Subject: Relay satellites for our own network, 12 a year

Hello,

We run a small satellite network and assemble the spacecraft in our own workshop. We need a quarter-unit CubeSat that relays data from ground sensors at 401 MHz and listens to ships at 162 MHz and aircraft at 1090 MHz. We will build 12 a year, each with a bench stand.

The dispenser fixes the outside: 100 ±0.1 mm square over four rails, each 8.5 mm wide and wholly free, and 27 mm over the rail ends. Between the rails there is 10 mm of room beyond the left and right faces, and 13 mm above and below. Satellites are stacked, so the rails carry 1,200 N lengthwise. Each must push off from its neighbour and sense its own ejection. The limit is 500 g, with the centre of mass within 3 mm of the middle. Launch gives 50 g in any direction. In orbit, expect vacuum and -30 to +50 °C inside.

We need 2 W in full sun from either broad face and 10 Wh of storage. No pointing is needed, but tumbling must die out by itself.

Until ejection, at least two independent breaks must keep the radios and antenna release dead. A hand-removed safety item must make it impossible to shut the dispenser while it is still fitted. Folded antennas must release within a minute of the command at -30 °C, even if one release element has failed.

The stand must hold the satellite with its antennas open, let us lift it straight out by hand, and be no more than 230 mm across. We want to charge and service the satellite there with an ordinary cable.

Please aim for 15,000 euros of parts per satellite, stand included. We have no budget for tooling.

Regards,
Spacecraft workshop

The designer's answer:

## What the dispenser and launch ask

The stack puts 1,200 / 4 = 300 N on each rail. At 50 g a 49 g battery pulls with 0.049 × 50 × 9.81 = 24 N. Twelve a year without tooling means milling, turning, printing and catalogue parts.

| Choice | Option | At the brief's limits | Result |
|---|---|---|---|
| Solar face | Panel kept within the side faces | Two 40 mm cells and four 5.7 mm tab rows need 103 mm; there are 100 | Loses |
| | Panel reaching past the side faces | 116.6 mm wide, 8.3 mm out each side | Chosen |
| Battery | Flat cell over the boards | Boards and cans take 13.8 of the 20 mm between panels; the web takes more | Loses |
| | Round 18650 beside the boards | 19 mm in 20 mm | Chosen |
| 162 and 401 MHz | Two dipoles | Two more tapes on an underside already filled by two carriers and four posts | Loses |
| | One matched dipole | Resonant near 401 MHz, short at 162 MHz | Chosen |
| Release | Bought pin pullers | Two for each antenna strain the cost target | Loses |
| | Plastic line over two heaters | Either heater parts it | Chosen |

## One frame, off-centre battery

All four rails are milled in one aluminium piece, so no screwed joint enters the 100 ±0.1 mm. A 3.3 mm web near the front braces the frame and carries the board lugs. Inside corners take a 2.1 mm radius for the cutter. At a switch slot a rail keeps about 50 mm², so 300 N gives 6 MPa.

The battery alone moves the centre of mass by 49 × 33 / 452 = 3.6 mm. The right side cover therefore stays solid except for two ports and its screw holes, and the left one is hollow. The difference, about 15 g at 54 mm, returns 1.8 mm. The main and radio boards also lie right of the middle.

The battery is bedded in epoxy in a printed holder. Four M2.5 screws take about 7 N each at 50 g, holder included.

## Power from either face

Each face has two cells in series: 2 × 1.2 = 2.4 W, less about 0.15 W in the blocking diode. The battery stores 12 Wh. The charger works only from 2 to 44 °C on its own thermistor, while the panels can still feed the loads directly.

An alnico magnet along the upright axis lines the satellite up with the earth's field. A soft-magnetic rod across it damps the swing. Neither needs power or software.

## Two tapes wound on two formers

A half wave at 401 MHz is 374 mm; the tapes span 386 mm. Each is spring steel, 6 mm wide and 0.06 mm thick, with a 10 mm cross curve that locks it straight. It is its own hinge and spring.

For launch both are wound on two formers of 6 mm radius. Winding alone gives 206,000 × 0.03 / 6.03 = 1,020 MPa, and an estimated 1,140 MPa with the cross curve pressed flat, against a yield of some 1,600 MPa. A 0.1 mm tape would reach 1,700 MPa and stay bent. Post heads keep the winding from slipping off.

## A sprung rod for 1090 MHz

A quarter wave is 69 mm; the rod reaches 73 mm from its pivot. It swings 133° from flat on the top to 47° above the horizontal.

The spring has 8.1 turns of 0.4 mm wire on a 2 mm radius, giving 190,000 × 0.00126 / 102 = 2.3 N mm per radian. It holds 2.9 N mm open (70° of preload) and 8.3 N mm stowed. The rod's weight needs only about 1.7 N mm when horizontal, so opening can be tested on the bench. The bearings are plain: a stainless pin in acetal, with 0.08 mm of play. The acetal also insulates the live rod from the frame.

## Letting go, and staying dead until then

One line holds the rod and another joins both tape tips. Each crosses two 5 ohm heaters: 3.6² / 5 = 2.6 W apiece, at 0.72 A through 1 A plugs. Each heater has its own lead, thermistor and switch. One heater of each line runs at the same time, because the lines in turn would take an estimated 2 × 29 = 58 s, plus the time lost on a failed heater. The controller first tries each heater alone for an instant and skips one that draws no current.

Two heaters draw up to 2 × 0.9 = 1.8 A, too much for one 1 A contact. The battery's plug therefore has two contacts for plus and two for minus, 2 A in all. The supply switches and the battery's ideal diode are rated for 3 A.

Two plungers in opposite rails work the ejection switches. They stand 3 mm proud and travel 3.1 mm, so they sink below flush and the rails carry the stack. The other two rails hold bought spring plungers of 2 to 6 N each, which push the neighbour away.

A safety pin in a 3.5 mm jack socket opens a third break. Its head ends 13.5 mm beyond the side face, where the dispenser allows 10 mm.

## Pieces and how they are made

| Pieces | Material | Process |
|---|---|---|
| Frame | Aluminium 6061-T6 | Milled from plate, anodised black |
| Side covers | Aluminium 6061-T6 | Milled, painted white |
| Six circuit boards | FR4, 1.6 mm | Etched, routed, soldered |
| Battery holder, tape carriers | PA12 | Powder printed |
| Hinge bracket, rod holder, rod rest | Acetal | Milled |
| Switch plungers, safety pin | Acetal | Turned |
| Rod, tip, spring bush | Brass C360 | Turned |
| Feed block | Brass C360 | Milled |
| Pivot pin | Stainless 303 | Turned, gold plated |
| Collar; posts | Aluminium 6061-T6; 7075-T6 | Turned, then milled |
| Tapes | Spring steel | Cut, rolled, hardened |
| Root clamps | Brass C260 | Cut and rolled |
| Springs | Stainless 301 and 304 | Wound |
| Stand forks; disc | PETG; acetal | Filament printed; cut from sheet |

Solar cells, battery, switches, jack, heaters, connectors, magnet and screws are bought.

## Wires, assembly and access

Leads to the main board end in keyed 1.25 mm plugs. Two thin coaxial cables run from the radio board through windows in the frame to the top and dipole boards.

The magnet and damping rod are bonded in first, then come the main board, plungers, battery, jack and side covers. The dipole board with its tapes, the rod hinge and the top board follow. The front panel, radio board and rear panel close the slab. The rear panel's lead has a slack loop, so it can be plugged in beside the frame. Ten screws release that panel for service. The lines are tied last.

A USB Micro-B socket behind a window in the right cover allows charging without opening anything.

## A stand that lets the tapes through

Two forks on a 205 mm disc hold the side covers. The open tapes run through the forks' slots and leave upwards between jaws 18 mm apart. The USB window stays above the forks.

## Check against the brief

| Target | Verdict |
|---|---|
| 12 a year, no tooling | Met: no moulds or press tools, only simple jigs and fixtures |
| 100 mm section, free rails, 27 mm length | Met as drawn; screw heads lie 0.3 mm below the rail ends |
| 10 mm at sides, 13 mm above and below | Met stowed: 8.4, 9.5 and 11.6 mm |
| 500 g | Met: 452 g |
| Centre of mass within 3 mm | To be tested; estimate 1 mm |
| 1,200 N on rails | Met: 6 MPa, against a yield of some 275 MPa |
| 50 g; vacuum, -30 to +50 °C | To be tested |
| 2 W from either face | To be tested: about 2.25 W on the cells' rating, less when they are hot, which must be worked out first |
| 10 Wh | Met on rating, 12 Wh; cold capacity to be tested |
| Three radio bands | To be tested |
| Tumbling dies out | To be tested: one rod can't damp a spin about its own length, so the decay must be worked out, and a second rod, square to the first and to the magnet, added if it is too slow |
| Push-off and ejection sensing | To be tested |
| Two breaks before ejection | Met: three with the pin, two without |
| Dispenser can't shut on safety item | Met: 3.5 mm too long |
| Release in a minute at -30 °C, one element failed | To be tested: both lines are heated together, an estimated 29 s with a dead heater skipped, but 58 s if one warms without parting its line |
| Stand 230 mm, straight lift | Width met: 205 mm. Lift to be tested with wider jaws: the tapes clear the jaws by only 0.7 mm |
| Ordinary service cable | Met: USB Micro-B, reachable in the stand |
| 15,000 euros | Not costed: a priced parts list is still needed; served by line release, a standard 18650 cell, passive damping and printed parts |

Three weak spots stay open. The short dipole loses an estimated 5.5 dB in its match at 162 MHz, so ship reception suffers first; its link budget must be worked out before release. Both tapes depend on one line: the heaters are doubled, but a snagged line would hold both arms, and a line for each wouldn't cure that, as a held tape traps the other in the shared winding; the line's path must be shown to be free of snags. The small lift clearance at the tapes calls for a steady hand, so the forks' jaws must be widened.

Before any satellite is built, the release of both antennas must be timed on a battery at -30 °C with one heater dead. Two heaters at once pull a cold battery's voltage down, which slows both; the estimate leaves 60 - 29 = 31 s for that. A heater that warms but doesn't part its line costs a second burn, 2 × 29 = 58 s in all, and leaves only 2 s. A 2% drop in voltage uses that up, so thinner heater plates must shorten the burn.

design.py (build123d, millimetres) builds the pieces and their assembly, and ends with product, the parts list, where each made piece names the folder of its shop programs. Its other words: bodies: what moves as one, the first standing still; joins: how the copies of a body hold; joints: a tree, each at 0 in the pose drawn; after: joints that move first; holds_by: the pair that keeps a setting, or hand, or load; loose: taken away before the rest moves; stops: copies that meet at the end of a range; followers: pushed along until they touch; springs: their two ends; cables: drawn only; order: each copy with the way it comes from, and how far; show: about six seconds of the product at work; comes_out: pulls right out; limbs: a latch, tab or flap that bends as part of its piece; yearly: how many are made in a year; spec: the ratings, loads, sizes and flows of such a product; tolerances: datums, sizes and fits that matter, by piece. Part 1 of 3:

FILE: design.py
import math

from build123d import *


# TAURUS, a quarter-unit relay satellite, in its ground stand. The satellite's sizes count from its centre:
# x along the dipole, z towards the rod antenna, y through the slab with the front panel at -y.
CENTRE_Z = 150  # above the floor
UP = (Align.CENTER, Align.CENTER, Align.MIN)
DOWN = (Align.CENTER, Align.CENTER, Align.MAX)
BOARD_T = 1.6
M2, M2_CLEAR, M2_BORE = 2, 2.2, 4.4
M25, M25_CLEAR, M25_BORE = 2.5, 2.7, 5.2
M4, M4_CLEAR, M4_SINK = 4, 4.5, 9
CUTTER_R = 2.1  # inside corners of the frame

# Frame. Section and rails: CubeSat Design Specification, 100 square, rails 8.5 wide with edges of R1
SECTION = 100
LENGTH = 27  # over the rail ends
RAIL, RAIL_R = 8.5, 1
HALF = SECTION / 2
RAIL_AT = HALF - RAIL / 2
CLEAR_OF_RAIL = HALF - RAIL - 0.2
FACE_Y = 10  # the panels' seats
ROOM = 44.5  # half the room inside
CORNER = 41  # where the corner blocks begin
RELIEF_X, RELIEF_Z = 33, 48  # room for a deployment switch
LUG_Y, LUG_W, BOSS_D = -5.5, 7, 6  # the main board's seats
WEB_Y, WEB_Z, SPINE_X = (-9.6, -6.3), 33.5, -12.5  # a shear web and radiation shield between the front panel and the main board, clear of both
WEB_WINDOW = (-10.5, 10.5, -19, 1.5)  # for the panel's leads and parts
STACK_SCREWS = [(-16, 41.3), (-16, -41.3), (39, 30), (39, -30)]  # x, z
LUG_Z = STACK_SCREWS[0][1] - LUG_W / 2
PANEL_SCREWS = [(0, 47), (0, -47), *[(i * 47.5, k * 38.5) for i in (-1, 1) for k in (-1, 1)]]  # x, z
PANEL_HOLE_DEEP = 8
TOP_WINDOW, TOP_WINDOW_X = (14, 8), -10.5
BOTTOM_WINDOW = (22, 10)  # clear of the dipole board's solder joints
# Passive attitude control: a magnet along z, and a soft-magnetic rod across its middle that damps the swing
MAGNET, MAGNET_Z, MAGNET_POCKET = (15, 5, 4), -26, (19, 5.4)
DAMPER, DAMPER_X, DAMPER_GROOVE = (56, 1.2, 1.2), 10, (58, 1.5, 1.4)

# Side covers. The right one is solid and the left one hollow, which balances the battery
COVER_W, COVER_WALL, COVER_LIP, COVER_LIP_L, COVER_ROOM, COVER_R = 8.3, 1.5, 0.8, 66, 54, 3.2
COVER_SCREW_X, COVER_SCREW_Z, COVER_HOLE_DEEP = 53.5, 37, 7.5
COVER_FIXINGS, COVER_SEAT = [(6, 31), (6, -31)], 3  # y, z of the right cover's screws into the frame
SIDE_FILM = (19.4, 80, 0.1)  # the white sheet on the left cover

# Solar panels; the rear one is the front one turned about z
PANEL_Y = FACE_Y + BOARD_T
PANEL_TOP, PANEL_NOTCH = HALF - 0.3, COVER_LIP_L + 1.2
SOLAR_W, SOLAR_H, SOLAR_T, SOLAR_CROP, SOLAR_IN = 40, 80, 0.3, 13.5, 11
FILM_T = 0.1  # insulates a cell's live back from the board
TAB_PITCH, TAB_W, TAB_T, TAB_FOOT, TAB_LAP = 20.4, 6.6, 0.1, 4.6, 1.4
FINGER_W, FINGER_PITCH = 1.05, 1.85
STAKE, STAKE_FROM = (4.8, 8.6, 0.9), 0.9
LEAD_PITCH, LEAD_HOLE, PANEL_LEAD_Z = 3.6, 0.85, -11
LIGHT_SENSOR_Z, SUN_SENSOR_Z, SUN_DOT = 35, -38.6, 4.1
DOT_D, DOTS = 3.6, [(-34, 46), (-28, 46), (0, 41), (0, SUN_SENSOR_Z + SUN_DOT), (0, SUN_SENSOR_Z - SUN_DOT)]
# x, z and turn of a cell's tabs: three on the minus bar at its long edge, one on its bypass diode, and three under its back, which is its plus
FRONT_TABS = [*[(0, k * TAB_PITCH, 180) for k in (-1, 0, 1)], (SOLAR_W, -TAB_PITCH / 2, 0)]
BACK_TABS = [(SOLAR_W, k * TAB_PITCH, 0) for k in (-1, 0, 1)]

# Battery: a protected 18650 cell in its heater and sleeve, bedded in epoxy in a printed holder
CELL_D, CELL_L, CELL_X, CELL_Z = 19, 70, -33, 4
BED_D, BED_L = 19.6, 70.8
HOLDER_W, HOLDER_L, HOLDER_FLOOR, HOLDER_SLOT, HOLDER_NOTCH = 22.4, 73.4, -9.3, 11, 12
CATCH_Z, CATCH_W, CATCH_MOUTH, CATCH_Y = 11, 5, 18.4, (3, 6.5)  # four catches, far from the stiff ends; their lead-in lies between the two heights
EAR_X, EAR_Z, EAR_W, EAR_T = (-47.25, -18.2), 22, 6.4, 2.5  # left ears in notches of the frame, right ears on the main board
NOTCH_Y, NOTCH_W, NOTCH_HOLE_DEEP = 3, 7, 7.5
WALL_SCREWS, HOLDER_SCREWS = ([(x, CELL_Z + k * EAR_Z) for k in (1, -1)] for x in EAR_X)
BAY_X, BAY_FOOT = CELL_X + HOLDER_W / 2 + 0.4, CELL_Z - HOLDER_L / 2 - 0.3

# Main and radio boards
BOARD_GAP = 0.5  # to the frame
MAIN_TOP = LUG_Y + BOARD_T
SPACER_D, SPACER_L = 5, 7
RADIO_Y = MAIN_TOP + SPACER_L
RADIO_TOP = RADIO_Y + BOARD_T
RADIO_X, RADIO_Z = (-19.5, 42.5), 33.5
LEAD_SLOT = (19, 4.5)
CAN, CAN_H, CAN_T, CANS = 16.5, 3.6, 0.2, [(-9, 8), (10, 8), (29, 8), (26.5, -22.5)]
ROD_COAX_X = -8.5
COAX_SOCKETS = [(ROD_COAX_X, 27, 0), (14, -27, 180)]  # x, z, turn
# Molex PicoBlade, 1.25 pitch: x, z and turn of each socket
WAY_PITCH, SOCKET_H, PLUG_END, PLUG_GRIP = 1.25, 3.4, 4.2, 0.04
BATTERY_SOCKET, FRONT_SOCKET, REAR_SOCKET, SAFETY_SOCKET = (-13, 17, 180), (0, 4, 180), (0, -28, 0), (16, -8, 90)
ROD_SOCKETS, DIPOLE_SOCKETS, LINK_SOCKET = [(x, 28, 0) for x in (-8.5, 2.5)], [(x, -26.5, 180) for x in (15, 26)], (20.5, 27.5, 0)
LINK_NETS = ["VSYS", "GND", "ADSB", "RADIO_OFF", "IRQ_AIS", "IRQ_UHF", "SCK", "MISO", "MOSI", "CS_AIS", "CS_UHF", "CS_LO", "ADSB_OFF", "GND"]
WIRE_Y = MAIN_TOP + SOCKET_H / 2

# Deployment switches and separation plungers in the rails' rear ends. The switches sit on the main board, and the cross pins sweep from 10.1 to 7.1 above it;
# each lever is set on a gauge beforehand to click at 8.3
SWITCH_X, SWITCH_Z, SWITCH_HOLE = 37, 41, 1.4
SWITCH_L, SWITCH_H, SWITCH_T, SWITCH_PINS = 12.8, 6.5, 5.8, (-5.08, 0, 5.08)
LEVER_AT, LEVER_L, LEVER_W, LEVER_LIFT = (-5.4, 6.8), 11.6, 3.2, 16.8
PLUNGER_BORE, PLUNGER_D, PLUNGER_FOOT, PLUNGER_NOSE, PLUNGER_NOSE_L = 4, 3.92, -1, 2.5, 3.8
PLUNGER_PROUD, PLUNGER_TRAVEL = 3, 3.1  # it goes below flush, so the rail ends take the stack's load
PLUNGER_L = LENGTH / 2 + PLUNGER_PROUD - PLUNGER_FOOT
BORE_FOOT, SPRING_BORE, SPRING_SEAT = -5, 3.8, -9
COIL_D, COIL_WIRE, COIL_TURNS, COIL_FREE = 3.4, 0.3, 8, 11
PIN_D, PIN_PRESS = 2, 1.98
CROSS_PIN_Y, CROSS_PIN_L, CROSS_PIN_END, SLOT_W, SLOT_TO = 7.2, 12, 47.5, 2.1, 39.5
PUSHER_L, PUSHER_NOSE, PUSHER_STROKE, PUSHER_HOLE = 16, 1.8, 3, 19

# Safety pin, in a socket for 3.5 mm jack plugs (IEC 60603-11) in the right wall. Its head stands 5.2 proud of the cover with a ring and a streamer, so the dispenser can't be shut on it
JACK_Y, JACK_Z, JACK_HOLE, JACK_WALL, JACK_POCKET, SAFETY_WELL = 2, -8, 6.2, 2.5, 13, 12
JACK_WIDE, JACK_HIGH, JACK_DEEP, JACK_OFF, JACK_ROOT = 9, 10.5, 10, -0.75, 3
JACK_NECK, JACK_LEN, JACK_BORE, JACK_REACH, JACK_NUT, JACK_NUT_T = 6, 4.5, 3.6, 14, 8, 1.8
JACK_TAGS, JACK_TAG = [(-2.8, 3.6), (2.8, 3.6), (-2.8, 0.5), (2.8, 0.5), (0, -5.4)], (1.2, 0.3, 3.5)
TAG_X = ROOM - JACK_DEEP - JACK_TAG[2]
SAFETY_D, SAFETY_L, SAFETY_HEAD_D, SAFETY_HEAD_T, SAFETY_WAIST = 3.5, 13.5, 7, 14.5, 2.7
SAFETY_EYE, SAFETY_EYE_AT = 2.5, 12
RING_D, RING_WIRE = 16, 1.2
STREAMER_W, STREAMER_T, STREAMER_L, STREAMER_LOOP = 8, 0.4, 30, (4.2, 1.4)
RING_IN = RING_D / 2 - RING_WIRE
RING_DROP = SAFETY_EYE / 2 + math.sqrt(RING_IN**2 - (SAFETY_HEAD_D / 2) ** 2 + (SAFETY_EYE / 2) ** 2)  # the ring hangs on the eye's rims
STREAMER_DROP = RING_DROP + math.sqrt(RING_IN**2 - (STREAMER_W / 2) ** 2)  # and the streamer by its edges on the ring

# Service port: a USB Micro-B receptacle (IEC 62680-2-2), behind a window for the largest plug body, 10.6 x 8.5
SERVICE_SOCKET, SERVICE_SHELL, SERVICE_MOUTH, SERVICE_FRONT = (40.9, 6, 90), (7.5, 5, 2.45), (6.9, 3.5, 1.85), 3.4
SERVICE_WINDOW, SERVICE_AT = (9, 12), (MAIN_TOP + SERVICE_SHELL[2] / 2, SERVICE_SOCKET[1])  # y, z

# Line cutters: each line is bent over two ceramic heaters, and either parts it. Each heater stands on a narrow bed of silicone that keeps the heat in it, and has its own thermistor and three-wire lead.
# The line passes notches that are twice as wide as a melted end
BURNER_W, BURNER_T, BURNER_BED_W, BURNER_BED, BURN_OHMS, BURN_PITCH, LINE_SLOT = 5, 1.2, 2.5, 0.5, 5, 2.2, (4, 2)
BURNER_WIRE, BURNER_WIRE_OFF, BURNER_PAD, BURNER_PAD_AT = 0.3, 1.5, (2, 1.1), -4.4  # its two nickel wires, and their pads on the board
SLOT_OFF = BURNER_W / 2 + 0.3 + LINE_SLOT[1] / 2  # from the heaters' middle

# Rod antenna; lengths count along the rod from its pivot
PIVOT_X, ROD_Y, PIVOT_Z, ROD_ANGLE = -34, 2, 56, 47
ROD_SWING = 180 - ROD_ANGLE
ROD_D, ROD_TAIL, ROD_LEAD_IN, ROD_END = 4, 2.3, 0.6, 33.5
TIP_D, TIP_END, TIP_SEAT, TIP_BORE = 2.5, 73, 6, 2.53
COLLAR_D, COLLAR_L, COLLAR_FLATS, COLLAR_NECK, COLLAR_NECK_L = 7, 8.5, 4, 3.8, 5.5
EYE_D, EYE_OFF, EYE_AT = 1, 2.3, 6
HUB_W, HUB_FRONT, HUB_BACK, HUB_HEEL = 6, 4, 3.2, 5.5
HUB_BORE, HUB_PILOT, HUB_SINK = 3.97, 3.8, 2.5  # the rod is pressed to the floor of a blind bore; the pin's hole is then reamed through both
HUB_LUG, HUB_LUG_H = (1.5, 1), 1.2
# The pivot pin slides in from the front by hand, up to its shoulder on the holder. Conductive epoxy is then injected through holder and rod into its groove
PIVOT_Y, PIVOT_BORE, JOURNAL_BORE, PIVOT_PLAY, SEAT_PLAY = (-3.7, 11.4), 2, 3, 0.08, 0.03
BOND_W, BOND_D, BOND_HOLE = 1.1, 1.7, 1
BUSH_D, BUSH_L = 3, 4.2  # the spring's arbor
TORSION_WIRE, TORSION_R, TORSION_PITCH, TORSION_TURNS = 0.4, 2, 0.45, 8
TORSION_Y, TORSION_FOOT, TORSION_DIP, TORSION_LEG, TORSION_PRELOAD = 8.95, 4.8, 10, 12, 70
TORSION_WRAP = 360 * TORSION_TURNS + ROD_ANGLE - TORSION_DIP
BRACKET_X = (-CLEAR_OF_RAIL, -20.5)
BRACKET_FRONT, BRACKET_FLOOR, BRACKET_H = -3.6, 3, 9.3
CHEEK_W, CHEEK_IN = 5.6, (ROD_Y - HUB_W / 2 - 0.1, ROD_Y + HUB_W / 2 + BUSH_L + 0.1)
STOP_X, STOP_RELIEF, STOP_DEEP, STOP_V = -39.2, 1.1, 1, 82
# the open rod lies on the left flank of a vee along the stop's edge
STOP_APEX = PIVOT_X - ((HALF + BRACKET_H - PIVOT_Z) * math.cos(math.radians(ROD_ANGLE)) + ROD_D / 2) / math.sin(math.radians(ROD_ANGLE)) + STOP_DEEP * math.tan(math.radians(STOP_V / 2))
LEG_NOTCH_Y, LEG_NOTCH_W, LEG_NOTCH_FLOOR = 5.4, 2, 7.5  # for the spring's leg
HEEL_SLOT_X = (-38.7, -26.6)
BRACKET_SCREWS, BRACKET_SEAT = [(-23.5, -0.5), (-23.5, 7.5)], 1.5  # x, y
FEED_BLOCK, FEED_X, FEED_FRONT = (5.2, 6, 5.6), -33.2, -10.5
FEED_PEGS, FEED_PEG_D, FEED_PEG_HOLE = [(-1.4, 1.2), (1.4, 4.8)], 1.2, 1.3  # they place the block on the top board
CONTACT_D, CONTACT_L, CONTACT_TIP, CONTACT_HOLE = 1.5, 4, 1.07, 1.55  # its tip is drawn at the middle of a stroke of 1.4
CONTACT_Y = FEED_FRONT + FEED_BLOCK[1] - CONTACT_L
REST_X, REST_CROWN_END, REST_TONGUE_X, REST_TONGUE_Y, REST_H = 17, 36, -2, (-2.2, 5), 3.7
FENCE, FENCE_H = (10.2, 12.6, -2.2, -0.2), 7  # the line draws the stowed collar's neck against it
REST_LOW = PIVOT_Z - COLLAR_D / 2 - HALF  # the stowed collar lies here
REST_SCREWS, REST_SEAT = [(21.5, -6.5), (21.5, 6.5)], 2
RISER_D, RISER_L = 4, 1.5
TOP_Z = HALF + RISER_L
TOP_SCREWS = [(-38.9, -7.7), (13.8, -7.7), (-16.8, 7.7)]  # x, y
# The rod's line is knotted in the stowed collar's upper eye, runs over the upper heater, down the notch and back over the lower one, and is knotted in the board; the spring keeps it taut
LINE_X = PIVOT_X + ROD_END + EYE_AT
LINE_GAP = 1.5  # between the front panel and the lower heater, for the line and its melted end
ROD_BURNER, TIE_HOLE = (LINE_X, LINE_GAP + BURNER_W / 2 - FACE_Y), (9.3, -5.6)  # x, y
BURNER_BACK = ROD_BURNER[1] + BURNER_W / 2
LINE_RELIEF, LINE_RELIEF_TO = (7, 1.5), BURNER_BACK + 1  # width, depth and end of a relief in the frame under them
TOP_COAX_Y = ROD_Y - ROD_D / 2  # its solder joints stand beside the stowed rod's belly
TOP_LEADS = [(TOP_WINDOW_X + k * 1.5 * BURN_PITCH, WIRE_Y) for k in (-1, 1)]  # x, y of each burn lead's middle wire

# Tape dipole; the left arm is the right one turned about z
DIPOLE_Z = -HALF - BOARD_T
TAPE_W, TAPE_T, TAPE_R, TAPE_ROOT, TAPE_TIP = 6, 0.06, 10, 15, 193
TAPE_Y, TAPE_Z, TAPE_EYE, TAPE_EYE_IN, TAPE_TIP_R, TAPE_FOLD = -8.2, -55.3, 1, 2.5, 1, 172
TAPE_SCREWS = (19, 24)
LINE_D, LOOP_R, KNOT_D = 0.5, 1.7, 1.3
RIGHT_TAILS, LEFT_TAILS = [(12, 120), (4, 15)], [(6, 85), (6, -95)]  # length and angle above the tape
CLAMP_X, CLAMP_T = (16, 27), 0.5
# One line joins the eyes of both wound tips, at 2 N. From each it runs on outside the winding to a notch in the dipole board, so it crosses no tape's edge.
# Between the notches it is drawn with a threading wire across the board's inner face, over both heaters
LINE_NOTCH, BURNER_OUT = (11, 8), 9.6  # x, y of a notch's root; from the board's middle to a heater's
LINE_ANGLE = math.degrees(math.atan2(*LINE_NOTCH[::-1]))
BOTTOM_RELIEF, BOTTOM_RELIEF_DEEP = (3, 14.5, -1.5), 3  # from x, to x and from y, in the frame over each notch and heater
FEED_PAD, DIPOLE_LEAD, DIPOLE_COAX_AT = (8.3, -6.2), (6.8, -3.4), (5.7, -1)  # on the dipole board
CARRIER_X, CARRIER_BACK, CARRIER_H = (11, 26.5), -1.8, 6.9
# Each carrier ends in a round former, on which both tapes are wound tight for launch; its underside rises to the rear
FORMER_R, FORMER_AT, FORMER_SLOPE_Y, FORMER_LOW, FORMER_HOLE = 6, (29, -1.7), -3.5, 4.7, 3.8
CARRIER_SCREW, CARRIER_SEAT, CARRIER_PEG, PEG_D, PEG_L = (14, -4.8), 2.4, (21.5, -4.8), 1.9, 1.4
POSTS = [(s * x, s * y) for s in (1, -1) for x, y in ((30, -4.6), (20, 3.5))]  # x, y
POST_D, POST_L, POST_HEAD_D, POST_HEAD_T, POST_CONE = 3.5, 10, 8, 1, 0.8
POST_THREAD, POST_RELIEF, POST_SLOT = 6, (1.5, 1.1), (0.6, 0.6)

# Ground stand
DISC_D, DISC_HOLE, DISC_HOLES = 205, 5, (66, 86)
DISC_T = 6
FORK_T, FORK_H, FORK_W, FORK_SLOT, FORK_JAWS = 19, 121, 53, 34, 18
FORK_X, FORK_EDGE = HALF + 0.2 + FORK_T / 2, 0.6
FOOT_L, FOOT_H, FOOT_R, SLOT_FOOT, SLOT_TOP, SLOT_R = 116, 11, 10, 12, 94, 14
FORK_SLOPE, FORK_LEDGE = (9, 11), CENTRE_Z - CLEAR_OF_RAIL - DISC_T
FORK_FLARE, FORK_FLARE_H = 2, 6  # lead-in of the pocket and the jaws
FORK_HOLE, FORK_HOLE_Z, FORK_HOLE_PITCH, JAW_HOLE, JAW_BORE = 5, 33, 25, (4.3, 111), 7.5
FOOT_SCREW_Y, FOOT_HOLE_Y, FOOT_HOLE = 52, 40, 3


def rectangle(x0, x1, y0, y1):
    """Corner points of a rectangle, for Polygon."""
    return [(x0, y0), (x1, y0), (x1, y1), (x0, y1)]


def rounded(corners, outer, inner):
    """A sketch through corner points (anticlockwise), with its outside and inside corners rounded."""
    count = len(corners)
    with BuildLine() as line:
        ends = []
        for k, corner in enumerate(corners):
            here = Vector(corner)
            come, go = (here - Vector(corners[k - 1])).normalized(), (Vector(corners[(k + 1) % count]) - here).normalized()
            reach = (outer if come.cross(go).Z > 0 else inner) * math.tan(math.radians(come.get_angle(go)) / 2)
            ends.append((here - come * reach, here + go * reach))
            if reach:
                TangentArc(*ends[-1], tangent=come)
        for k in range(count):
            Line(ends[k - 1][1], ends[k][0])
    return Face(Wire(line.edges()))


def across(y):
    """The sketch plane at y on which X is x and Y is z; its normal points to the front."""
    return Plane.XZ.offset(-y)


def room_corners(gap=0.0):
    """The outline of the room in the frame, less a gap, from the lower right corner to the upper right."""
    room, corner, x, z = ROOM - gap, CORNER - gap, RELIEF_X + gap, RELIEF_Z - gap
    return [(corner, -room), (corner, -corner), (room, -corner), (room, corner), (corner, corner), (corner, z), (x, z), (x, room)]


def whole_room():
    half = room_corners()
    return half + [(-x, -z) for x, z in half]


def web_outline():
    """The room, less the four lugs on which the boards are stacked."""
    room = whole_room()
    lugs = [[(ROOM, z - LUG_W / 2), (x - LUG_W / 2, z - LUG_W / 2), (x - LUG_W / 2, z + LUG_W / 2), (ROOM, z + LUG_W / 2)] for x, z in STACK_SCREWS[:1:-1]]
    top = [(SPINE_X, ROOM), (SPINE_X, LUG_Z), (BAY_X, LUG_Z), (BAY_X, ROOM)]
    return rounded(room[:3] + lugs[0] + lugs[1] + room[3:8] + top + room[8:] + [(x, -z) for x, z in top[::-1]], CUTTER_R, 1)


def web_windows():
    """The battery's bay, the room above and below the web, and the window for the front panel's leads."""
    room = whole_room()
    bay = [(BAY_X, ROOM), *room[8:], (BAY_X, -ROOM)]
    upper = [(SPINE_X, ROOM), (SPINE_X, WEB_Z), (ROOM, WEB_Z), *room[3:8]]
    lower = [(SPINE_X, -WEB_Z), (SPINE_X, -ROOM), *room[:3], (ROOM, -WEB_Z)]
    return [rounded(window, CUTTER_R, 1) for window in (bay, upper, lower, rectangle(*WEB_WINDOW))]


def bottom_reliefs():
    """Room over the dipole board's two heaters and notches; each runs out of a panel's seat."""
    relief = rounded(rectangle(*BOTTOM_RELIEF, FACE_Y + 3), CUTTER_R, 0)
    return [relief, relief.rotate(Axis.Z, 180)]


def make_frame():
    with BuildPart() as frame:
        with BuildSketch(Plane.XZ):
            RectangleRounded(SECTION, SECTION, RAIL_R)
        extrude(amount=FACE_Y, both=True)
        with BuildSketch(Plane.XZ):
            with GridLocations(2 * RAIL_AT, 2 * RAIL_AT, 2, 2):
                RectangleRounded(RAIL, RAIL, RAIL_R)
        extrude(amount=LENGTH / 2, both=True)

        # the room, open to the rear; the web at its front, with lugs and bosses for the boards
        for y, way in ((LUG_Y, -1), (WEB_Y[0], 1)):
            with BuildSketch(across(y)):
                add(rounded(whole_room(), CUTTER_R, 1))
            extrude(amount=way * LENGTH, mode=Mode.SUBTRACT)
        with BuildSketch(across(LUG_Y)):
            add(web_outline())
            with Locations(*HOLDER_SCREWS):
                Circle(BOSS_D / 2, mode=Mode.SUBTRACT)
        extrude(amount=LUG_Y - WEB_Y[1], mode=Mode.SUBTRACT)
        with BuildSketch(across(WEB_Y[1])):
            add(web_windows())
        extrude(amount=LENGTH, mode=Mode.SUBTRACT)
        with BuildSketch(across(WEB_Y[0])):
            with Locations((DAMPER_X, MAGNET_Z)):
                SlotOverall(*DAMPER_GROOVE[:2])
        extrude(amount=-DAMPER_GROOVE[2], mode=Mode.SUBTRACT)
        with Locations(across(LUG_Y)), Locations(*STACK_SCREWS, *HOLDER_SCREWS):
            Cylinder(M25 / 2, FACE_Y + LUG_Y, align=UP, mode=Mode.SUBTRACT)
        with Locations(across(NOTCH_Y)), Locations(*WALL_SCREWS):
            Box(HALF - ROOM + 1, NOTCH_W, LENGTH, align=DOWN, mode=Mode.SUBTRACT)
            Cylinder(M25 / 2, NOTCH_HOLE_DEEP, align=UP, mode=Mode.SUBTRACT)
        with Locations(across(-FACE_Y), across(FACE_Y).rotated((0, 0, 180))), Locations(*PANEL_SCREWS):
            Hole(M25 / 2, PANEL_HOLE_DEEP)

        # rail ends: bores and slots for the switch plungers, threads for the separation plungers
        for s in (1, -1):
            with Locations(Plane((s * RAIL_AT, LENGTH / 2, s * RAIL_AT), z_dir=(0, 1, 0))):
                CounterSinkHole(PLUNGER_BORE / 2, PLUNGER_BORE / 2 + 0.3, LENGTH / 2 - BORE_FOOT, 90)
                Hole(SPRING_BORE / 2, LENGTH / 2 - SPRING_SEAT)
            with Locations(Plane((-s * RAIL_AT, LENGTH / 2, s * RAIL_AT), z_dir=(0, 1, 0))):
                Hole(M4 / 2, PUSHER_HOLE)
            with BuildSketch(Plane.YZ.offset(s * HALF)):
                with Locations((CROSS_PIN_Y - PLUNGER_TRAVEL / 2, s * RAIL_AT)):
                    SlotOverall(PLUNGER_TRAVEL + PIN_D, SLOT_W)
            extrude(amount=-s * (HALF - SLOT_TO), mode=Mode.SUBTRACT)

        # top and bottom walls: cable windows and threads
        wall = HALF - ROOM
        under = POSTS + [(s * CARRIER_SCREW[0], s * CARRIER_SCREW[1]) for s in (1, -1)]
        for s, window, window_x, holes in ((1, TOP_WINDOW, TOP_WINDOW_X, TOP_SCREWS + BRACKET_SCREWS + REST_SCREWS), (-1, BOTTOM_WINDOW, 0, under)):
            with BuildSketch(Plane.XY.offset(s * HALF)):
                with Locations((window_x, 0)):
                    RectangleRounded(*window, CUTTER_R)
                with Locations(*holes):
                    Circle(M2 / 2)
            extrude(amount=-s * (wall + 1), mode=Mode.SUBTRACT)
        with BuildSketch(Plane.XY.offset(HALF)):
            with Locations((LINE_X, -FACE_Y)):
                RectangleRounded(LINE_RELIEF[0], 2 * (FACE_Y + LINE_RELIEF_TO), CUTTER_R)
        extrude(amount=-LINE_RELIEF[1], mode=Mode.SUBTRACT)
        with BuildSketch(Plane.XY.offset(-HALF)):
            add(bottom_reliefs())
        extrude(amount=BOTTOM_RELIEF_DEEP, mode=Mode.SUBTRACT)

        # side walls: threads for the covers; on the right the service window, the safety pin's socket and the magnet's pocket
        for turn in (0, 180):
            with Locations(Plane.YZ.rotated((0, 0, turn)).offset(HALF)), Locations(*COVER_FIXINGS):
                Hole(M25 / 2, wall + 0.5)
        with BuildSketch(Plane.YZ.offset(HALF)):
            with Locations(SERVICE_AT):
                RectangleRounded(*SERVICE_WINDOW, CUTTER_R)
        extrude(amount=-wall - 0.5, mode=Mode.SUBTRACT)
        with Locations(Plane.YZ.offset(HALF)), Locations((JACK_Y, JACK_Z)):
            CounterBoreHole(JACK_HOLE / 2, JACK_POCKET / 2, wall - JACK_WALL, wall)
        with BuildSketch(Plane.YZ.offset(HALF)):
            with Locations((0, MAGNET_Z)):
                RectangleRounded(*MAGNET_POCKET[::-1], CUTTER_R)
        extrude(amount=-MAGNET[2], mode=Mode.SUBTRACT)
    return frame.part


def side_cover(hollow):
    """A side cover for the right: it lies on the frame at x = 0, and its outer wall reaches through the panels' notches."""
    inside, end = COVER_W - COVER_WALL, COVER_ROOM / 2
    corners = rectangle(0, COVER_W, -CLEAR_OF_RAIL, CLEAR_OF_RAIL) + [(0, end), (inside, end), (inside, -end), (0, -end)] * hollow
    with BuildPart() as cover:
        with BuildSketch(Plane.XZ):
            add(rounded(corners, 0.3, COVER_R))
        extrude(amount=FACE_Y, both=True)
        with BuildSketch(Plane.XZ):
            Polygon(*rectangle(COVER_W - COVER_LIP, COVER_W, -COVER_LIP_L / 2, COVER_LIP_L / 2), align=None)
        extrude(amount=PANEL_Y, both=True)
        for s in (1, -1):
            with Locations(Plane((COVER_SCREW_X - HALF, s * FACE_Y, 0), x_dir=(1, 0, 0), z_dir=(0, s, 0))), GridLocations(1, 2 * COVER_SCREW_Z, 1, 2):
                Hole(M2 / 2, COVER_HOLE_DEEP)
        with Locations(Plane.YZ.offset(COVER_W)), Locations(*COVER_FIXINGS):
            CounterBoreHole(M25_CLEAR / 2, M25_BORE / 2, COVER_W - COVER_SEAT)
    return cover.part


def make_left_cover():
    return side_cover(hollow=True)


def make_right_cover():
    with BuildPart() as cover:
        add(side_cover(hollow=False))
        with BuildSketch(Plane.YZ):
            with Locations(SERVICE_AT):
                RectangleRounded(*SERVICE_WINDOW, CUTTER_R)
            with Locations((JACK_Y, JACK_Z)):
                Circle(SAFETY_WELL / 2)
        extrude(amount=COVER_W, mode=Mode.SUBTRACT)
    return cover.part


def make_side_film():
    with BuildPart() as film:
        with BuildSketch():
            RectangleRounded(*SIDE_FILM[:2], 1)
        extrude(amount=SIDE_FILM[2])
    return film.part


def make_hysteresis_rod():
    with BuildPart() as rod:
        Box(*DAMPER, align=UP)
    return rod.part


def make_magnet():
    with BuildPart() as magnet:
        Box(*MAGNET, align=UP)
    return magnet.part


def bare_board(outline, *holes):
    """A circuit board from its outline; holes are (diameter, points)."""
    with BuildPart() as board:
        with BuildSketch():
            add(outline)
            for d, points in holes:
                with Locations(*points):
                    Circle(d / 2, mode=Mode.SUBTRACT)
        extrude(amount=BOARD_T)
    return board.part


def row(count, pitch, x=0, y=0):
    return [(x + (k - (count - 1) / 2) * pitch, y) for k in range(count)]


def flipped(points):
    """Points in x and z on an inner board, or in x and y on the dipole board, as they lie on that board."""
    return [(x, -y) for x, y in points]


COVER_SCREWS = [(i * COVER_SCREW_X, k * COVER_SCREW_Z) for i in (-1, 1) for k in (-1, 1)]


def make_panel_board():
    wide, notch, edge = HALF + COVER_W, HALF + COVER_W - COVER_LIP - 0.1, CLEAR_OF_RAIL
    quarter = [(notch, PANEL_NOTCH / 2), (wide, PANEL_NOTCH / 2), (wide, edge), (edge, edge), (edge, PANEL_TOP)]
    half = quarter + [(-x, z) for x, z in quarter[::-1]]
    outline = rounded(half + [(-x, -z) for x, z in half], 0.3, 0.5)
    return bare_board(outline, (M25_CLEAR, PANEL_SCREWS), (M2_CLEAR, COVER_SCREWS), (LEAD_HOLE, row(5, LEAD_PITCH, y=PANEL_LEAD_Z)))


def cell_outline():
    h, x = SOLAR_H / 2, SOLAR_W - SOLAR_CROP
    return [(0, -h), (x, -h), (SOLAR_W, SOLAR_CROP - h), (SOLAR_W, h - SOLAR_CROP), (x, h), (0, h)]


def both_cells(places):
    """Places on a cell, as they lie on the panel: the left cell is the right one turned."""
    return [(s * (SOLAR_IN + x), s * z, turn + 90 - 90 * s) for s in (1, -1) for x, z, turn in places]


def make_cell_film():
    with BuildPart() as film:
        with BuildSketch():
            Polygon(*cell_outline(), align=None)
            with Locations(*[place[:2] for place in BACK_TABS]):
                Rectangle(2 * TAB_LAP + 0.6, TAB_W + 0.6, mode=Mode.SUBTRACT)
        extrude(amount=FILM_T)
    return film.part


def make_solar_cell():
    with BuildPart() as cell:
        with BuildSketch(Plane.XY.offset(FILM_T)):
            Polygon(*cell_outline(), align=None)
        extrude(amount=SOLAR_T)
    return cell.part


def fingered_tab(profile):
    """A foot on the board, and four fingers that reach past the cell's edge (x = 0)."""
    with BuildPart() as tab:
        with BuildSketch(Plane.XZ):
            Polygon(*profile, align=None)
        extrude(amount=TAB_W / 2, both=True)
        with Locations((STAKE_FROM, 0)), GridLocations(1, FINGER_PITCH, 1, 3):
            Box(2 * TAB_FOOT, FINGER_PITCH - FINGER_W, 2 * STAKE[2], align=(Align.MAX, Align.CENTER, Align.CENTER), mode=Mode.SUBTRACT)
    return tab.part


def make_front_tab():
    face, step = FILM_T + SOLAR_T, STAKE_FROM - 0.1
    return fingered_tab([(-TAB_LAP, face), (0.2, face), (step, 0), (TAB_FOOT, 0), (TAB_FOOT, TAB_T), (step, TAB_T), (0.2, face + TAB_T), (-TAB_LAP, face + TAB_T)])


def make_back_tab():
    return fingered_tab(rectangle(-TAB_LAP, TAB_FOOT, 0, TAB_T))


def make_tab_staking():
    with BuildPart() as bead:
        with BuildSketch():
            with Locations((STAKE_FROM + STAKE[0] / 2, 0)):
                RectangleRounded(*STAKE[:2], 1.4)
        extrude(amount=STAKE[2])
        fillet(bead.edges().group_by(Axis.Z)[-1], 0.7)
        Box(2 * TAB_FOOT, TAB_W, 2 * TAB_T, mode=Mode.SUBTRACT)
    return bead.part


def make_staking_dot():
    with BuildPart() as dot:
        Cylinder(DOT_D / 2, STAKE[2], align=UP)
        fillet(dot.edges().sort_by(Axis.Z)[-1], 0.8)
    return dot.part


def make_battery():
    with BuildPart() as cell:
        Cylinder(CELL_D / 2, CELL_L)
        fillet(cell.edges().filter_by(GeomType.CIRCLE), 0.6)
    return cell.part


def make_battery_holder():
    """A low trough with an open floor. Four catches keep the cell down while its bed cures, and four ears take the screws."""
    side, (lip, top) = HOLDER_W / 2, CATCH_Y
    with BuildPart() as holder:
        with BuildSketch(Plane.XZ):
            RectangleRounded(HOLDER_W, HOLDER_L, CUTTER_R)
        extrude(amount=-HOLDER_FLOOR)
        for x, y, root in ((EAR_X[0] - CELL_X, NOTCH_Y, -BED_D / 2), (EAR_X[1] - CELL_X, MAIN_TOP, BED_D / 2)):
            with BuildSketch(across(y)):
                with GridLocations(1, 2 * EAR_Z, 1, 2):
                    add(rounded(rectangle(*sorted((root, x + math.copysign(2.5, x))), -EAR_W / 2, EAR_W / 2), 0.5, 0))
                    with Locations((x, 0)):
                        Circle(M25_CLEAR / 2 + 0.1, mode=Mode.SUBTRACT)
            extrude(amount=-EAR_T)
        with Locations(*[(-side, 0, k * EAR_Z) for k in (1, -1)]):  # posts under the left ears
            Box(side - BED_D / 2, NOTCH_Y + EAR_T, EAR_W, align=(Align.MIN, Align.MIN, Align.CENTER))
        with BuildSketch():
            Circle(BED_D / 2)
            Rectangle(HOLDER_SLOT, BED_D)
        extrude(amount=BED_L / 2, both=True, mode=Mode.SUBTRACT)
        with BuildSketch(*[Plane.XY.offset(k * CATCH_Z) for k in (1, -1)]):
            Polygon((CATCH_MOUTH / 2, 0), (side, 0), (side, top), (BED_D / 2, top), (CATCH_MOUTH / 2, lip), align=None)
            mirror(about=Plane.YZ)
            Circle(CELL_D / 2, mode=Mode.SUBTRACT)
        extrude(amount=CATCH_W / 2, both=True)
        with Locations((0, MAIN_TOP, 0)):
            Box(HOLDER_W, HOLDER_W, HOLDER_NOTCH, align=(Align.MIN, Align.MIN, Align.CENTER), mode=Mode.SUBTRACT)  # for the leads
    return holder.part


def make_battery_bed():
    """Epoxy fills the gap between the cell and the trough's sides and ends."""
    with BuildPart() as bed:
        with BuildSketch():
            Circle(BED_D / 2)
            Polygon(*rectangle(-BED_D, BED_D, HOLDER_FLOOR, 0), align=None, mode=Mode.INTERSECT)
        extrude(amount=BED_L / 2, both=True)
        Cylinder(CELL_D / 2, CELL_L, mode=Mode.SUBTRACT)
        Box(HOLDER_SLOT, BED_D, CELL_L, mode=Mode.SUBTRACT)
        with Locations((0, MAIN_TOP, 0)):
            Box(HOLDER_W, HOLDER_W, HOLDER_NOTCH, align=(Align.MIN, Align.MIN, Align.CENTER), mode=Mode.SUBTRACT)
    return bed.part


SWITCH_HOLES = [(s * SWITCH_X, s * (SWITCH_Z + z)) for s in (1, -1) for z in SWITCH_PINS]


def make_main_board():
    right = room_corners(BOARD_GAP)
    left = [(BAY_X, ROOM - BOARD_GAP), (BAY_X, BAY_FOOT), (BOARD_GAP - CORNER, BAY_FOOT)]
    corners = right + left + [(-x, -z) for x, z in right[5:]]
    with BuildSketch() as outline:
        add(rounded(flipped(corners)[::-1], 1.8, 0.6))
        with Locations((0, -PANEL_LEAD_Z)):
            RectangleRounded(*LEAD_SLOT, 1, mode=Mode.SUBTRACT)  # the front panel's plug passes here
    return bare_board(outline.sketch, (M25_CLEAR, flipped(STACK_SCREWS + HOLDER_SCREWS)), (SWITCH_HOLE, flipped(SWITCH_HOLES)))


def make_radio_board():
    (left, right), ear_x, ear_z = RADIO_X, SPINE_X, ROOM - BOARD_GAP
    notch_x, notch_z, jack_x, jack_z = LEAD_SLOT[0] / 2, PANEL_LEAD_Z + 2, TAG_X - 0.7, JACK_WIDE / 2 + 0.7
    corners = [(left, -ear_z), (ear_x, -ear_z), (ear_x, -RADIO_Z), (-notch_x, -RADIO_Z), (-notch_x, notch_z), (notch_x, notch_z), (notch_x, -RADIO_Z), (right, -RADIO_Z),
               (right, JACK_Z - jack_z), (jack_x, JACK_Z - jack_z), (jack_x, JACK_Z + jack_z), (right, JACK_Z + jack_z), (right, RADIO_Z), (ear_x, RADIO_Z), (ear_x, ear_z), (left, ear_z)]
    return bare_board(rounded(flipped(corners)[::-1], 1.5, 1), (M25_CLEAR, flipped(STACK_SCREWS)))


def make_top_board():
    left, right, narrow, arm = -CLEAR_OF_RAIL, REST_X - 0.4, BRACKET_FRONT - 0.3, BURNER_BACK + 0.2
    wide = (BRACKET_X[1] + 0.4, REST_TONGUE_X - 0.4)
    corners = [(left, -PANEL_Y), (right, -PANEL_Y), (right, arm), (wide[1], arm), (wide[1], PANEL_Y), (wide[0], PANEL_Y), (wide[0], narrow), (left, narrow)]
    leads = [hole for lead in TOP_LEADS for hole in row(3, BURN_PITCH, *lead)] + row(2, LEAD_PITCH, ROD_COAX_X, TOP_COAX_Y)
    pegs = [(FEED_X + x, FEED_FRONT + y) for x, y in FEED_PEGS]
    with BuildSketch() as outline:
        add(rounded(corners, 0.5, 0.5))
        with Locations((LINE_X, ROD_BURNER[1] - SLOT_OFF)):
            Circle(LINE_SLOT[1] / 2, mode=Mode.SUBTRACT)
            Rectangle(*LINE_SLOT[::-1], align=(Align.CENTER, Align.MAX), mode=Mode.SUBTRACT)
    return bare_board(outline.sketch, (M2_CLEAR, TOP_SCREWS), (LEAD_HOLE, [*leads, TIE_HOLE]), (FEED_PEG_HOLE, pegs))


CARRIER_HOLES = [(s * x, s * y) for s in (1, -1) for x, y in (CARRIER_SCREW, CARRIER_PEG)]


def make_dipole_board():
    with BuildSketch() as outline:
        RectangleRounded(2 * CLEAR_OF_RAIL, 2 * PANEL_Y, 0.5)
        with Locations(*flipped([(s * LINE_NOTCH[0], s * PANEL_Y) for s in (1, -1)])):
            SlotOverall(2 * (PANEL_Y - LINE_NOTCH[1]), LINE_SLOT[1], rotation=90, mode=Mode.SUBTRACT)
    leads = [(s * x, s * y) for s in (1, -1) for x, y in row(3, BURN_PITCH, *DIPOLE_LEAD)] + row(2, BURN_PITCH, *DIPOLE_COAX_AT)
    return bare_board(outline.sketch, (M2_CLEAR, flipped(POSTS + CARRIER_HOLES)), (LEAD_HOLE, flipped(leads)))


def make_line_heater():
    """The board is at z = 0. The line crosses the plate along y; the wires leave towards -x and step down to their pads."""
    edge, middle, foot = -BURNER_W / 2, BURNER_BED + BURNER_T / 2, BURNER_WIRE / 2
    wire = [(edge + 0.5, middle), (edge - 0.4, middle), (BURNER_PAD_AT + 0.7, foot), (BURNER_PAD_AT - 0.7, foot)]
    with BuildPart() as heater:
        with BuildSketch(Plane.XY.offset(BURNER_BED)):
            RectangleRounded(BURNER_W, BURNER_W, 0.3)
        extrude(amount=BURNER_T)
        for y in (BURNER_WIRE_OFF, -BURNER_WIRE_OFF):
            with BuildLine() as path:
                FilletPolyline(*[(x, y, z) for x, z in wire], radius=0.5)
            with BuildSketch(Plane(path.line @ 0, z_dir=path.line % 0)):
                Circle(BURNER_WIRE / 2)
            sweep(path=path.line)
    return heater.part


def make_heater_bed():
    with BuildPart() as bed:
        with BuildSketch():
            RectangleRounded(BURNER_BED_W, BURNER_W, 0.8)
        extrude(amount=BURNER_BED)
    return bed.part


def make_shield_can():
    with BuildPart() as can:
        Box(CAN, CAN, CAN_H, align=UP)
        chamfer(can.edges().group_by(Axis.Z)[-1], 0.15)
        Box(CAN - 2 * CAN_T, CAN - 2 * CAN_T, CAN_H - CAN_T, align=UP, mode=Mode.SUBTRACT)
        with Locations((0, 0, CAN_H)), GridLocations(CAN / 2, CAN / 2, 2, 2):
            Hole(0.75, 1)  # vents
    return can.part


def plug_width(ways):
    return (ways - 1) * WAY_PITCH + 1.8


def socket(ways):
    """A PicoBlade side-entry socket, open towards -y, with its solder tails and two fixing lugs."""
    with BuildPart() as body:
        with Locations((0, -0.5, 0)):
            Box(plug_width(ways) + 1.2, 4.2, SOCKET_H, align=UP)
            Box(plug_width(ways) + 4.6, 2.4, 0.3, align=UP)
        with Locations((0, 0.6, SOCKET_H / 2)):
            Box(plug_width(ways), 4, SOCKET_H - 1, align=(Align.CENTER, Align.MAX, Align.CENTER), mode=Mode.SUBTRACT)
        with Locations(*row(ways, WAY_PITCH, y=2.2)):
            Box(0.3, 1.4, 0.2, align=UP)
    return body.part


def plug(ways):
    with BuildPart() as body:
        with Locations((0, 0.6, SOCKET_H / 2)):
            Box(plug_width(ways) + PLUG_GRIP, 0.6 + PLUG_END, SOCKET_H - 1, align=(Align.CENTER, Align.MAX, Align.CENTER))
        with Locations((0, -PLUG_END, SOCKET_H / 2)):
            Box(plug_width(ways) + 1.2, 1, SOCKET_H - 1, align=(Align.CENTER, Align.MIN, Align.CENTER))  # grip
    return body.part


def make_burn_socket():
    return socket(3)


def make_burn_plug():
    return plug(3)


def make_safety_socket():
    return socket(4)


def make_safety_plug():
    return plug(4)


def make_battery_socket():
    return socket(8)


def make_battery_plug():
    return plug(8)


def make_lead_socket():
    return socket(5)


def make_lead_plug():
    return plug(5)


def make_link_socket():
    return socket(len(LINK_NETS))


def make_link_plug():
    return plug(len(LINK_NETS))


def make_service_socket():
    """Open towards -y, with the tongue that carries its five contacts."""
    from_front = (Align.CENTER, Align.MIN, Align.CENTER)
    with BuildPart() as body:
        with Locations((0, -SERVICE_FRONT, SERVICE_SHELL[2] / 2)):
            Box(*SERVICE_SHELL, align=from_front)
            chamfer(body.edges().filter_by(Axis.Y).group_by(Axis.Z)[0], 0.5)
            Box(*SERVICE_MOUTH, align=from_front, mode=Mode.SUBTRACT)
            with Locations((0, 0.8, 0.3)):
                Box(5, SERVICE_MOUTH[1], 0.6, align=from_front)
    return body.part


def make_coax_socket():
    with BuildPart() as body:
        Box(2.6, 2.6, 0.35, align=UP)
        Cylinder(1, 1.25, align=UP)
    return body.part


def make_coax_plug():
    with BuildPart() as body:
        with Locations((0, 0, 0.35)):
            Cylinder(1.4, 2, align=UP)
        with Locations((0, 0, 1.8)):
            Box(1.4, 3, 1.1, align=(Align.CENTER, Align.MAX, Align.CENTER))
        Cylinder(1 - PLUG_GRIP / 2, 1.25, align=UP, mode=Mode.SUBTRACT)
    return body.part


def sleeve(outside, bore, length):
    with BuildPart() as part:
        Cylinder(outside / 2, length, align=UP)
        chamfer(part.edges().filter_by(GeomType.CIRCLE), 0.1)
        Hole(bore / 2)
    return part.part


def make_board_spacer():
    return sleeve(SPACER_D, M25_CLEAR, SPACER_L)


def make_board_riser():
    return sleeve(RISER_D, M2_CLEAR, RISER_L)


def make_switch_case():
    """The foot is at y = 0, the lever at +y."""
    with BuildPart() as case:
        Box(SWITCH_L, SWITCH_H, SWITCH_T, align=(Align.CENTER, Align.MIN, Align.CENTER))
        chamfer(case.edges().filter_by(Axis.Z), 0.4)
        with Locations((0, 1.5, 0)), GridLocations(6.5, 1, 2, 1):
            Hole(1)
        with Locations((-1.5, SWITCH_H - 1.4, 0)):
            Box(3.2, 2.8, 1.7, mode=Mode.SUBTRACT)  # the button's guide
        with Locations(LEVER_AT):
            Cylinder(0.65, LEVER_W + 0.2, mode=Mode.SUBTRACT)
    return case.part


def make_switch_lever():
    under = (-1.5 - LEVER_AT[0]) * math.tan(math.radians(LEVER_LIFT)) + LEVER_AT[1] - 0.1
    with BuildPart() as lever:
        with Locations(Location(LEVER_AT, LEVER_LIFT)):
            Cylinder(0.6, LEVER_W)
            Box(LEVER_L, 0.3, LEVER_W, align=(Align.MIN, Align.CENTER, Align.CENTER))
        with Locations(Location((-1.5, under, 0), (90, 0, 0))):
            Cylinder(0.8, under - SWITCH_H + 1, align=UP)  # the button, which follows the lever
    return lever.part


def make_switch_terminals():
    with BuildPart() as tabs:
        with Locations(*[(x, 0) for x in SWITCH_PINS]):
            Box(0.5, 3.5, 1.2, align=(Align.CENTER, Align.MAX, Align.CENTER))
    return tabs.part


def make_switch_plunger():
    with BuildPart() as plunger:
        Cylinder(PLUNGER_D / 2, PLUNGER_L - PLUNGER_NOSE_L, align=UP)
        chamfer(plunger.edges().filter_by(GeomType.CIRCLE), 0.3)
        Cylinder(PLUNGER_NOSE / 2, PLUNGER_L, align=UP)
        chamfer(plunger.edges().sort_by(Axis.Z)[-1], 0.4)
        with Locations(Plane((0, 0, CROSS_PIN_Y - PLUNGER_FOOT), z_dir=(1, 0, 0))):
            Hole(PIN_PRESS / 2)
    return plunger.part

def make_plunger_spring():
    with BuildPart() as spring:
        Cylinder(COIL_D / 2, PLUNGER_FOOT - SPRING_SEAT, align=UP)
        Hole(COIL_D / 2 - COIL_WIRE)
    return spring.part


def make_cross_pin():
    """ISO 8745: three grooves along its outer half throw up ridges, which bite into the plunger."""
    with BuildPart() as pin:
        Cylinder(PIN_D / 2, CROSS_PIN_L, align=UP)
        chamfer(pin.edges().filter_by(GeomType.CIRCLE), 0.2)
        with Locations((0, 0, CROSS_PIN_L)), PolarLocations(PIN_D / 2, 3):
            Box(0.25, 0.25, CROSS_PIN_L / 2, rotation=(0, 0, 45), align=DOWN, mode=Mode.SUBTRACT)
    return pin.part


def make_separation_body():
    with BuildPart() as body:
        Cylinder(M4 / 2, PUSHER_L, align=DOWN)
        chamfer(body.edges().filter_by(GeomType.CIRCLE), 0.3)
        Hole(PUSHER_NOSE / 2 + 0.05, 1)
        with Locations((0, 0, -1)):
            Cylinder(PUSHER_NOSE / 2 + 0.3, PUSHER_STROKE + 0.8, align=DOWN, mode=Mode.SUBTRACT)
        Box(M4, 0.6, 1.2, mode=Mode.SUBTRACT)  # for the key
    return body.part


def make_separation_pin():
    with BuildPart() as pin:
        with Locations((0, 0, -1)):
            Cylinder(PUSHER_NOSE / 2, PUSHER_STROKE + 1, align=UP)
            fillet(pin.edges().sort_by(Axis.Z)[-1], 0.7)
            Cylinder(PUSHER_NOSE / 2 + 0.26, 0.8, align=DOWN)
    return pin.part


def make_jack_body():
    with BuildPart() as body:
        with Locations((0, JACK_OFF, 0)):
            Box(JACK_WIDE, JACK_HIGH, JACK_DEEP, align=DOWN)
        chamfer(body.edges().filter_by(Axis.Z), 0.5)
        Cylinder(JACK_BORE / 2, JACK_REACH - JACK_LEN, align=DOWN, mode=Mode.SUBTRACT)
        Cylinder(JACK_NECK / 2, JACK_ROOT, align=DOWN, mode=Mode.SUBTRACT)
    return body.part


def make_jack_neck():
    with BuildPart() as neck:
        with Locations((0, 0, -JACK_ROOT)):
            Cylinder(JACK_NECK / 2, JACK_ROOT + JACK_LEN, align=UP)
        chamfer(neck.edges().sort_by(Axis.Z)[-1], 0.4)
        with Locations((0, 0, JACK_LEN)):
            CounterSinkHole(JACK_BORE / 2, JACK_BORE / 2 + 0.3, counter_sink_angle=90)
    return neck.part


def make_jack_tags():
    with BuildPart() as tags:
        with Locations(*[(x, y, -JACK_DEEP) for x, y in JACK_TAGS]):
            Box(*JACK_TAG, align=DOWN)
    return tags.part


def make_jack_nut():
    with BuildPart() as nut:
        with BuildSketch(Plane.XY.offset(JACK_WALL)):
            RegularPolygon(JACK_NUT / 2, 6, major_radius=False, rotation=30)
            Circle(JACK_NECK / 2, mode=Mode.SUBTRACT)
        extrude(amount=JACK_NUT_T)
    return nut.part


def turned(profile, axis=Axis.Z):
    """A solid of revolution from points (radius, length) that begin and end on the axis."""
    with BuildPart() as part:
        with BuildSketch(Plane.XZ):
            Polygon(*[(r, z) if axis == Axis.Z else (z, r) for r, z in profile], align=None)
        revolve(axis=axis)
    return part.part


# a 3.5 mm plug's shank; the socket's tip spring drops into its waist
SAFETY_PROFILE = [(0, -SAFETY_L), (SAFETY_D / 2 - 0.8, -SAFETY_L), (SAFETY_D / 2, 1.4 - SAFETY_L), (SAFETY_D / 2, 2.4 - SAFETY_L), (SAFETY_WAIST / 2, 3.4 - SAFETY_L), (SAFETY_WAIST / 2, 4 - SAFETY_L),
                  (SAFETY_D / 2, 5 - SAFETY_L), (SAFETY_D / 2, 0), (SAFETY_HEAD_D / 2, 0), (SAFETY_HEAD_D / 2, SAFETY_HEAD_T - 0.3), (SAFETY_HEAD_D / 2 - 0.3, SAFETY_HEAD_T), (0, SAFETY_HEAD_T)]


def make_safety_pin():
    with BuildPart() as pin:
        add(turned(SAFETY_PROFILE))
        with Locations(Plane.XZ.shift_origin((0, 0, SAFETY_EYE_AT))):
            Hole(SAFETY_EYE / 2)
    return pin.part


def make_pull_ring():
    with BuildPart() as ring:
        Torus(RING_IN + RING_WIRE / 2, RING_WIRE / 2)
    return ring.part


def make_streamer():
    """A doubled band with a sewn loop, whose inner crown is at the origin."""
    with BuildPart() as band:
        with BuildSketch(Plane.XZ):
            with Locations((0, -STREAMER_LOOP[0] / 2)):
                SlotOverall(*[size + 2 * STREAMER_T for size in STREAMER_LOOP], rotation=90)
                Rectangle(2 * STREAMER_T, STREAMER_L - STREAMER_LOOP[0] / 2, align=(Align.CENTER, Align.MAX))
                SlotOverall(*STREAMER_LOOP, rotation=90, mode=Mode.SUBTRACT)
        extrude(amount=STREAMER_W / 2, both=True)
    return band.part


# from its rear end: a tail that runs in the bush and the rear cheek, a seat in the holder and the rod, a journal in the front cheek
PIVOT_L, PIVOT_SEAT = PIVOT_Y[1] - PIVOT_Y[0], [PIVOT_Y[1] - ROD_Y + k * HUB_W / 2 for k in (-1, 1)]
TAIL_R, SEAT_R, JOURNAL_R = (PIVOT_BORE - PIVOT_PLAY) / 2, (PIVOT_BORE - SEAT_PLAY) / 2, (JOURNAL_BORE - PIVOT_PLAY) / 2
PIVOT_PROFILE = [(0, 0), (TAIL_R - 0.3, 0), (TAIL_R, 0.3), (TAIL_R, PIVOT_SEAT[0] + 0.1), (SEAT_R, PIVOT_SEAT[0] + 0.6), (SEAT_R, PIVOT_SEAT[1]), (JOURNAL_R, PIVOT_SEAT[1]), (JOURNAL_R, PIVOT_L), (0, PIVOT_L)]


def make_pivot_pin():
    with BuildPart() as pin:
        add(turned(PIVOT_PROFILE))
        with BuildSketch(Plane.XY.offset(PIVOT_Y[1] - ROD_Y)):
            Circle(PIVOT_BORE / 2)
            Circle(BOND_D / 2, mode=Mode.SUBTRACT)
        extrude(amount=BOND_W / 2, both=True, mode=Mode.SUBTRACT)
    return pin.part


def make_pin_bond():
    """In the rod's coordinates: the epoxy in the pin's groove and in the hole that leads to it."""
    with BuildPart() as bond:
        Cylinder(PIVOT_BORE / 2, BOND_W)
        with Locations(across(HUB_BACK)):
            Cylinder(BOND_HOLE / 2, HUB_BACK, align=UP)
        Hole(BOND_D / 2)
    return bond.part


def make_hinge_bracket():
    """Stands on the frame's top wall at z = 0; x and y are the satellite's. The stop and both cheeks are one wall."""
    (left, right), (front, back), pivot = BRACKET_X, CHEEK_IN, (PIVOT_X, PIVOT_Z - HALF)
    cheek, end, vee = PIVOT_X - CHEEK_W / 2, PIVOT_X + CHEEK_W / 2, STOP_DEEP * math.tan(math.radians(STOP_V / 2))
    wall = [(left, BRACKET_FRONT), (end, BRACKET_FRONT), (end, front), (cheek, front), (cheek, front - STOP_RELIEF), (STOP_X, front - STOP_RELIEF), (STOP_X, back), (end, back), (end, PANEL_Y), (left, PANEL_Y)]
    with BuildPart() as bracket:
        with BuildSketch():
            Polygon(*rectangle(left, right, BRACKET_FRONT, PANEL_Y), align=None)
            add(rounded(rectangle(*HEEL_SLOT_X, front, ROD_Y + HUB_W / 2 + 0.1), 1.1, 0), mode=Mode.SUBTRACT)
        extrude(amount=BRACKET_FLOOR)
        with BuildSketch():
            add(rounded(wall, 0, 1.05))
        extrude(amount=BRACKET_H)
        with Locations((STOP_X, LEG_NOTCH_Y, LEG_NOTCH_FLOOR)):
            Box(CHEEK_W, LEG_NOTCH_W, BRACKET_H, align=UP, mode=Mode.SUBTRACT)
        with BuildSketch(across(LEG_NOTCH_Y)):
            Polygon((STOP_APEX, BRACKET_H - STOP_DEEP), (STOP_APEX + vee, BRACKET_H), (STOP_APEX - vee, BRACKET_H), align=None)
        extrude(amount=LEG_NOTCH_Y - BRACKET_FRONT, mode=Mode.SUBTRACT)
        with Locations(across(BRACKET_FRONT)), Locations(pivot):
            CounterSinkHole(JOURNAL_BORE / 2, JOURNAL_BORE / 2 + 0.3, front - BRACKET_FRONT, 90)
            Hole(PIVOT_BORE / 2)
        with Locations(*[(x, y, BRACKET_FLOOR) for x, y in BRACKET_SCREWS]):
            CounterBoreHole(M2_CLEAR / 2, M2_BORE / 2, BRACKET_FLOOR - BRACKET_SEAT)
    return bracket.part


def make_rod_holder():
    """The rod lies along x, the pivot along z; the lug at the back takes the spring's leg."""
    with BuildPart() as hub:
        with BuildSketch():
            add(rounded([(HUB_FRONT, -HUB_HEEL), (HUB_FRONT, HUB_BACK), (-HUB_BACK, HUB_BACK), (-HUB_BACK, -3), (-2, -HUB_HEEL)], 0.4, 0))
        extrude(amount=HUB_W / 2, both=True)
        with BuildSketch(Plane.XY.offset(-HUB_W / 2)):
            add(rounded(rectangle(HUB_FRONT - HUB_LUG[0], HUB_FRONT, HUB_BACK - HUB_LUG[1], HUB_BACK), 0.4, 0))
        extrude(amount=-HUB_LUG_H)
        with Locations((0, 0, HUB_W / 2)):
            CounterSinkHole(PIVOT_BORE / 2, HUB_SINK / 2, counter_sink_angle=90)
        with Locations(Plane.YZ.offset(HUB_FRONT)):
            CounterSinkHole(HUB_BORE / 2, HUB_BORE / 2 + 0.3, HUB_FRONT + ROD_TAIL - 0.5, 90)
            Hole(HUB_PILOT / 2, HUB_FRONT + ROD_TAIL)
        with Locations(across(HUB_BACK)):
            Cylinder(BOND_HOLE / 2, HUB_BACK, align=UP, mode=Mode.SUBTRACT)
    return hub.part


def make_rod():
    with BuildPart() as rod:
        with BuildSketch(Plane.YZ.offset(-ROD_TAIL)):
            Circle(ROD_D / 2)
        extrude(amount=ROD_TAIL + ROD_END)
        chamfer(rod.edges().filter_by(GeomType.CIRCLE).sort_by(Axis.X)[0], ROD_LEAD_IN)
        with Locations(Plane.YZ.offset(ROD_END)):
            CounterSinkHole(TIP_BORE / 2, TIP_BORE / 2 + 0.2, TIP_SEAT + 0.5, 90)
        Hole(PIVOT_BORE / 2)
        with Locations(across(ROD_D / 2)):
            Cylinder(BOND_HOLE / 2, ROD_D / 2, align=UP, mode=Mode.SUBTRACT)
    return rod.part


def make_rod_tip():
    with BuildPart() as tip:
        with BuildSketch(Plane.YZ.offset(ROD_END - TIP_SEAT)):
            Circle(TIP_D / 2)
        extrude(amount=TIP_END - ROD_END + TIP_SEAT)
        chamfer(tip.edges().filter_by(GeomType.CIRCLE), 0.25)
    return tip.part
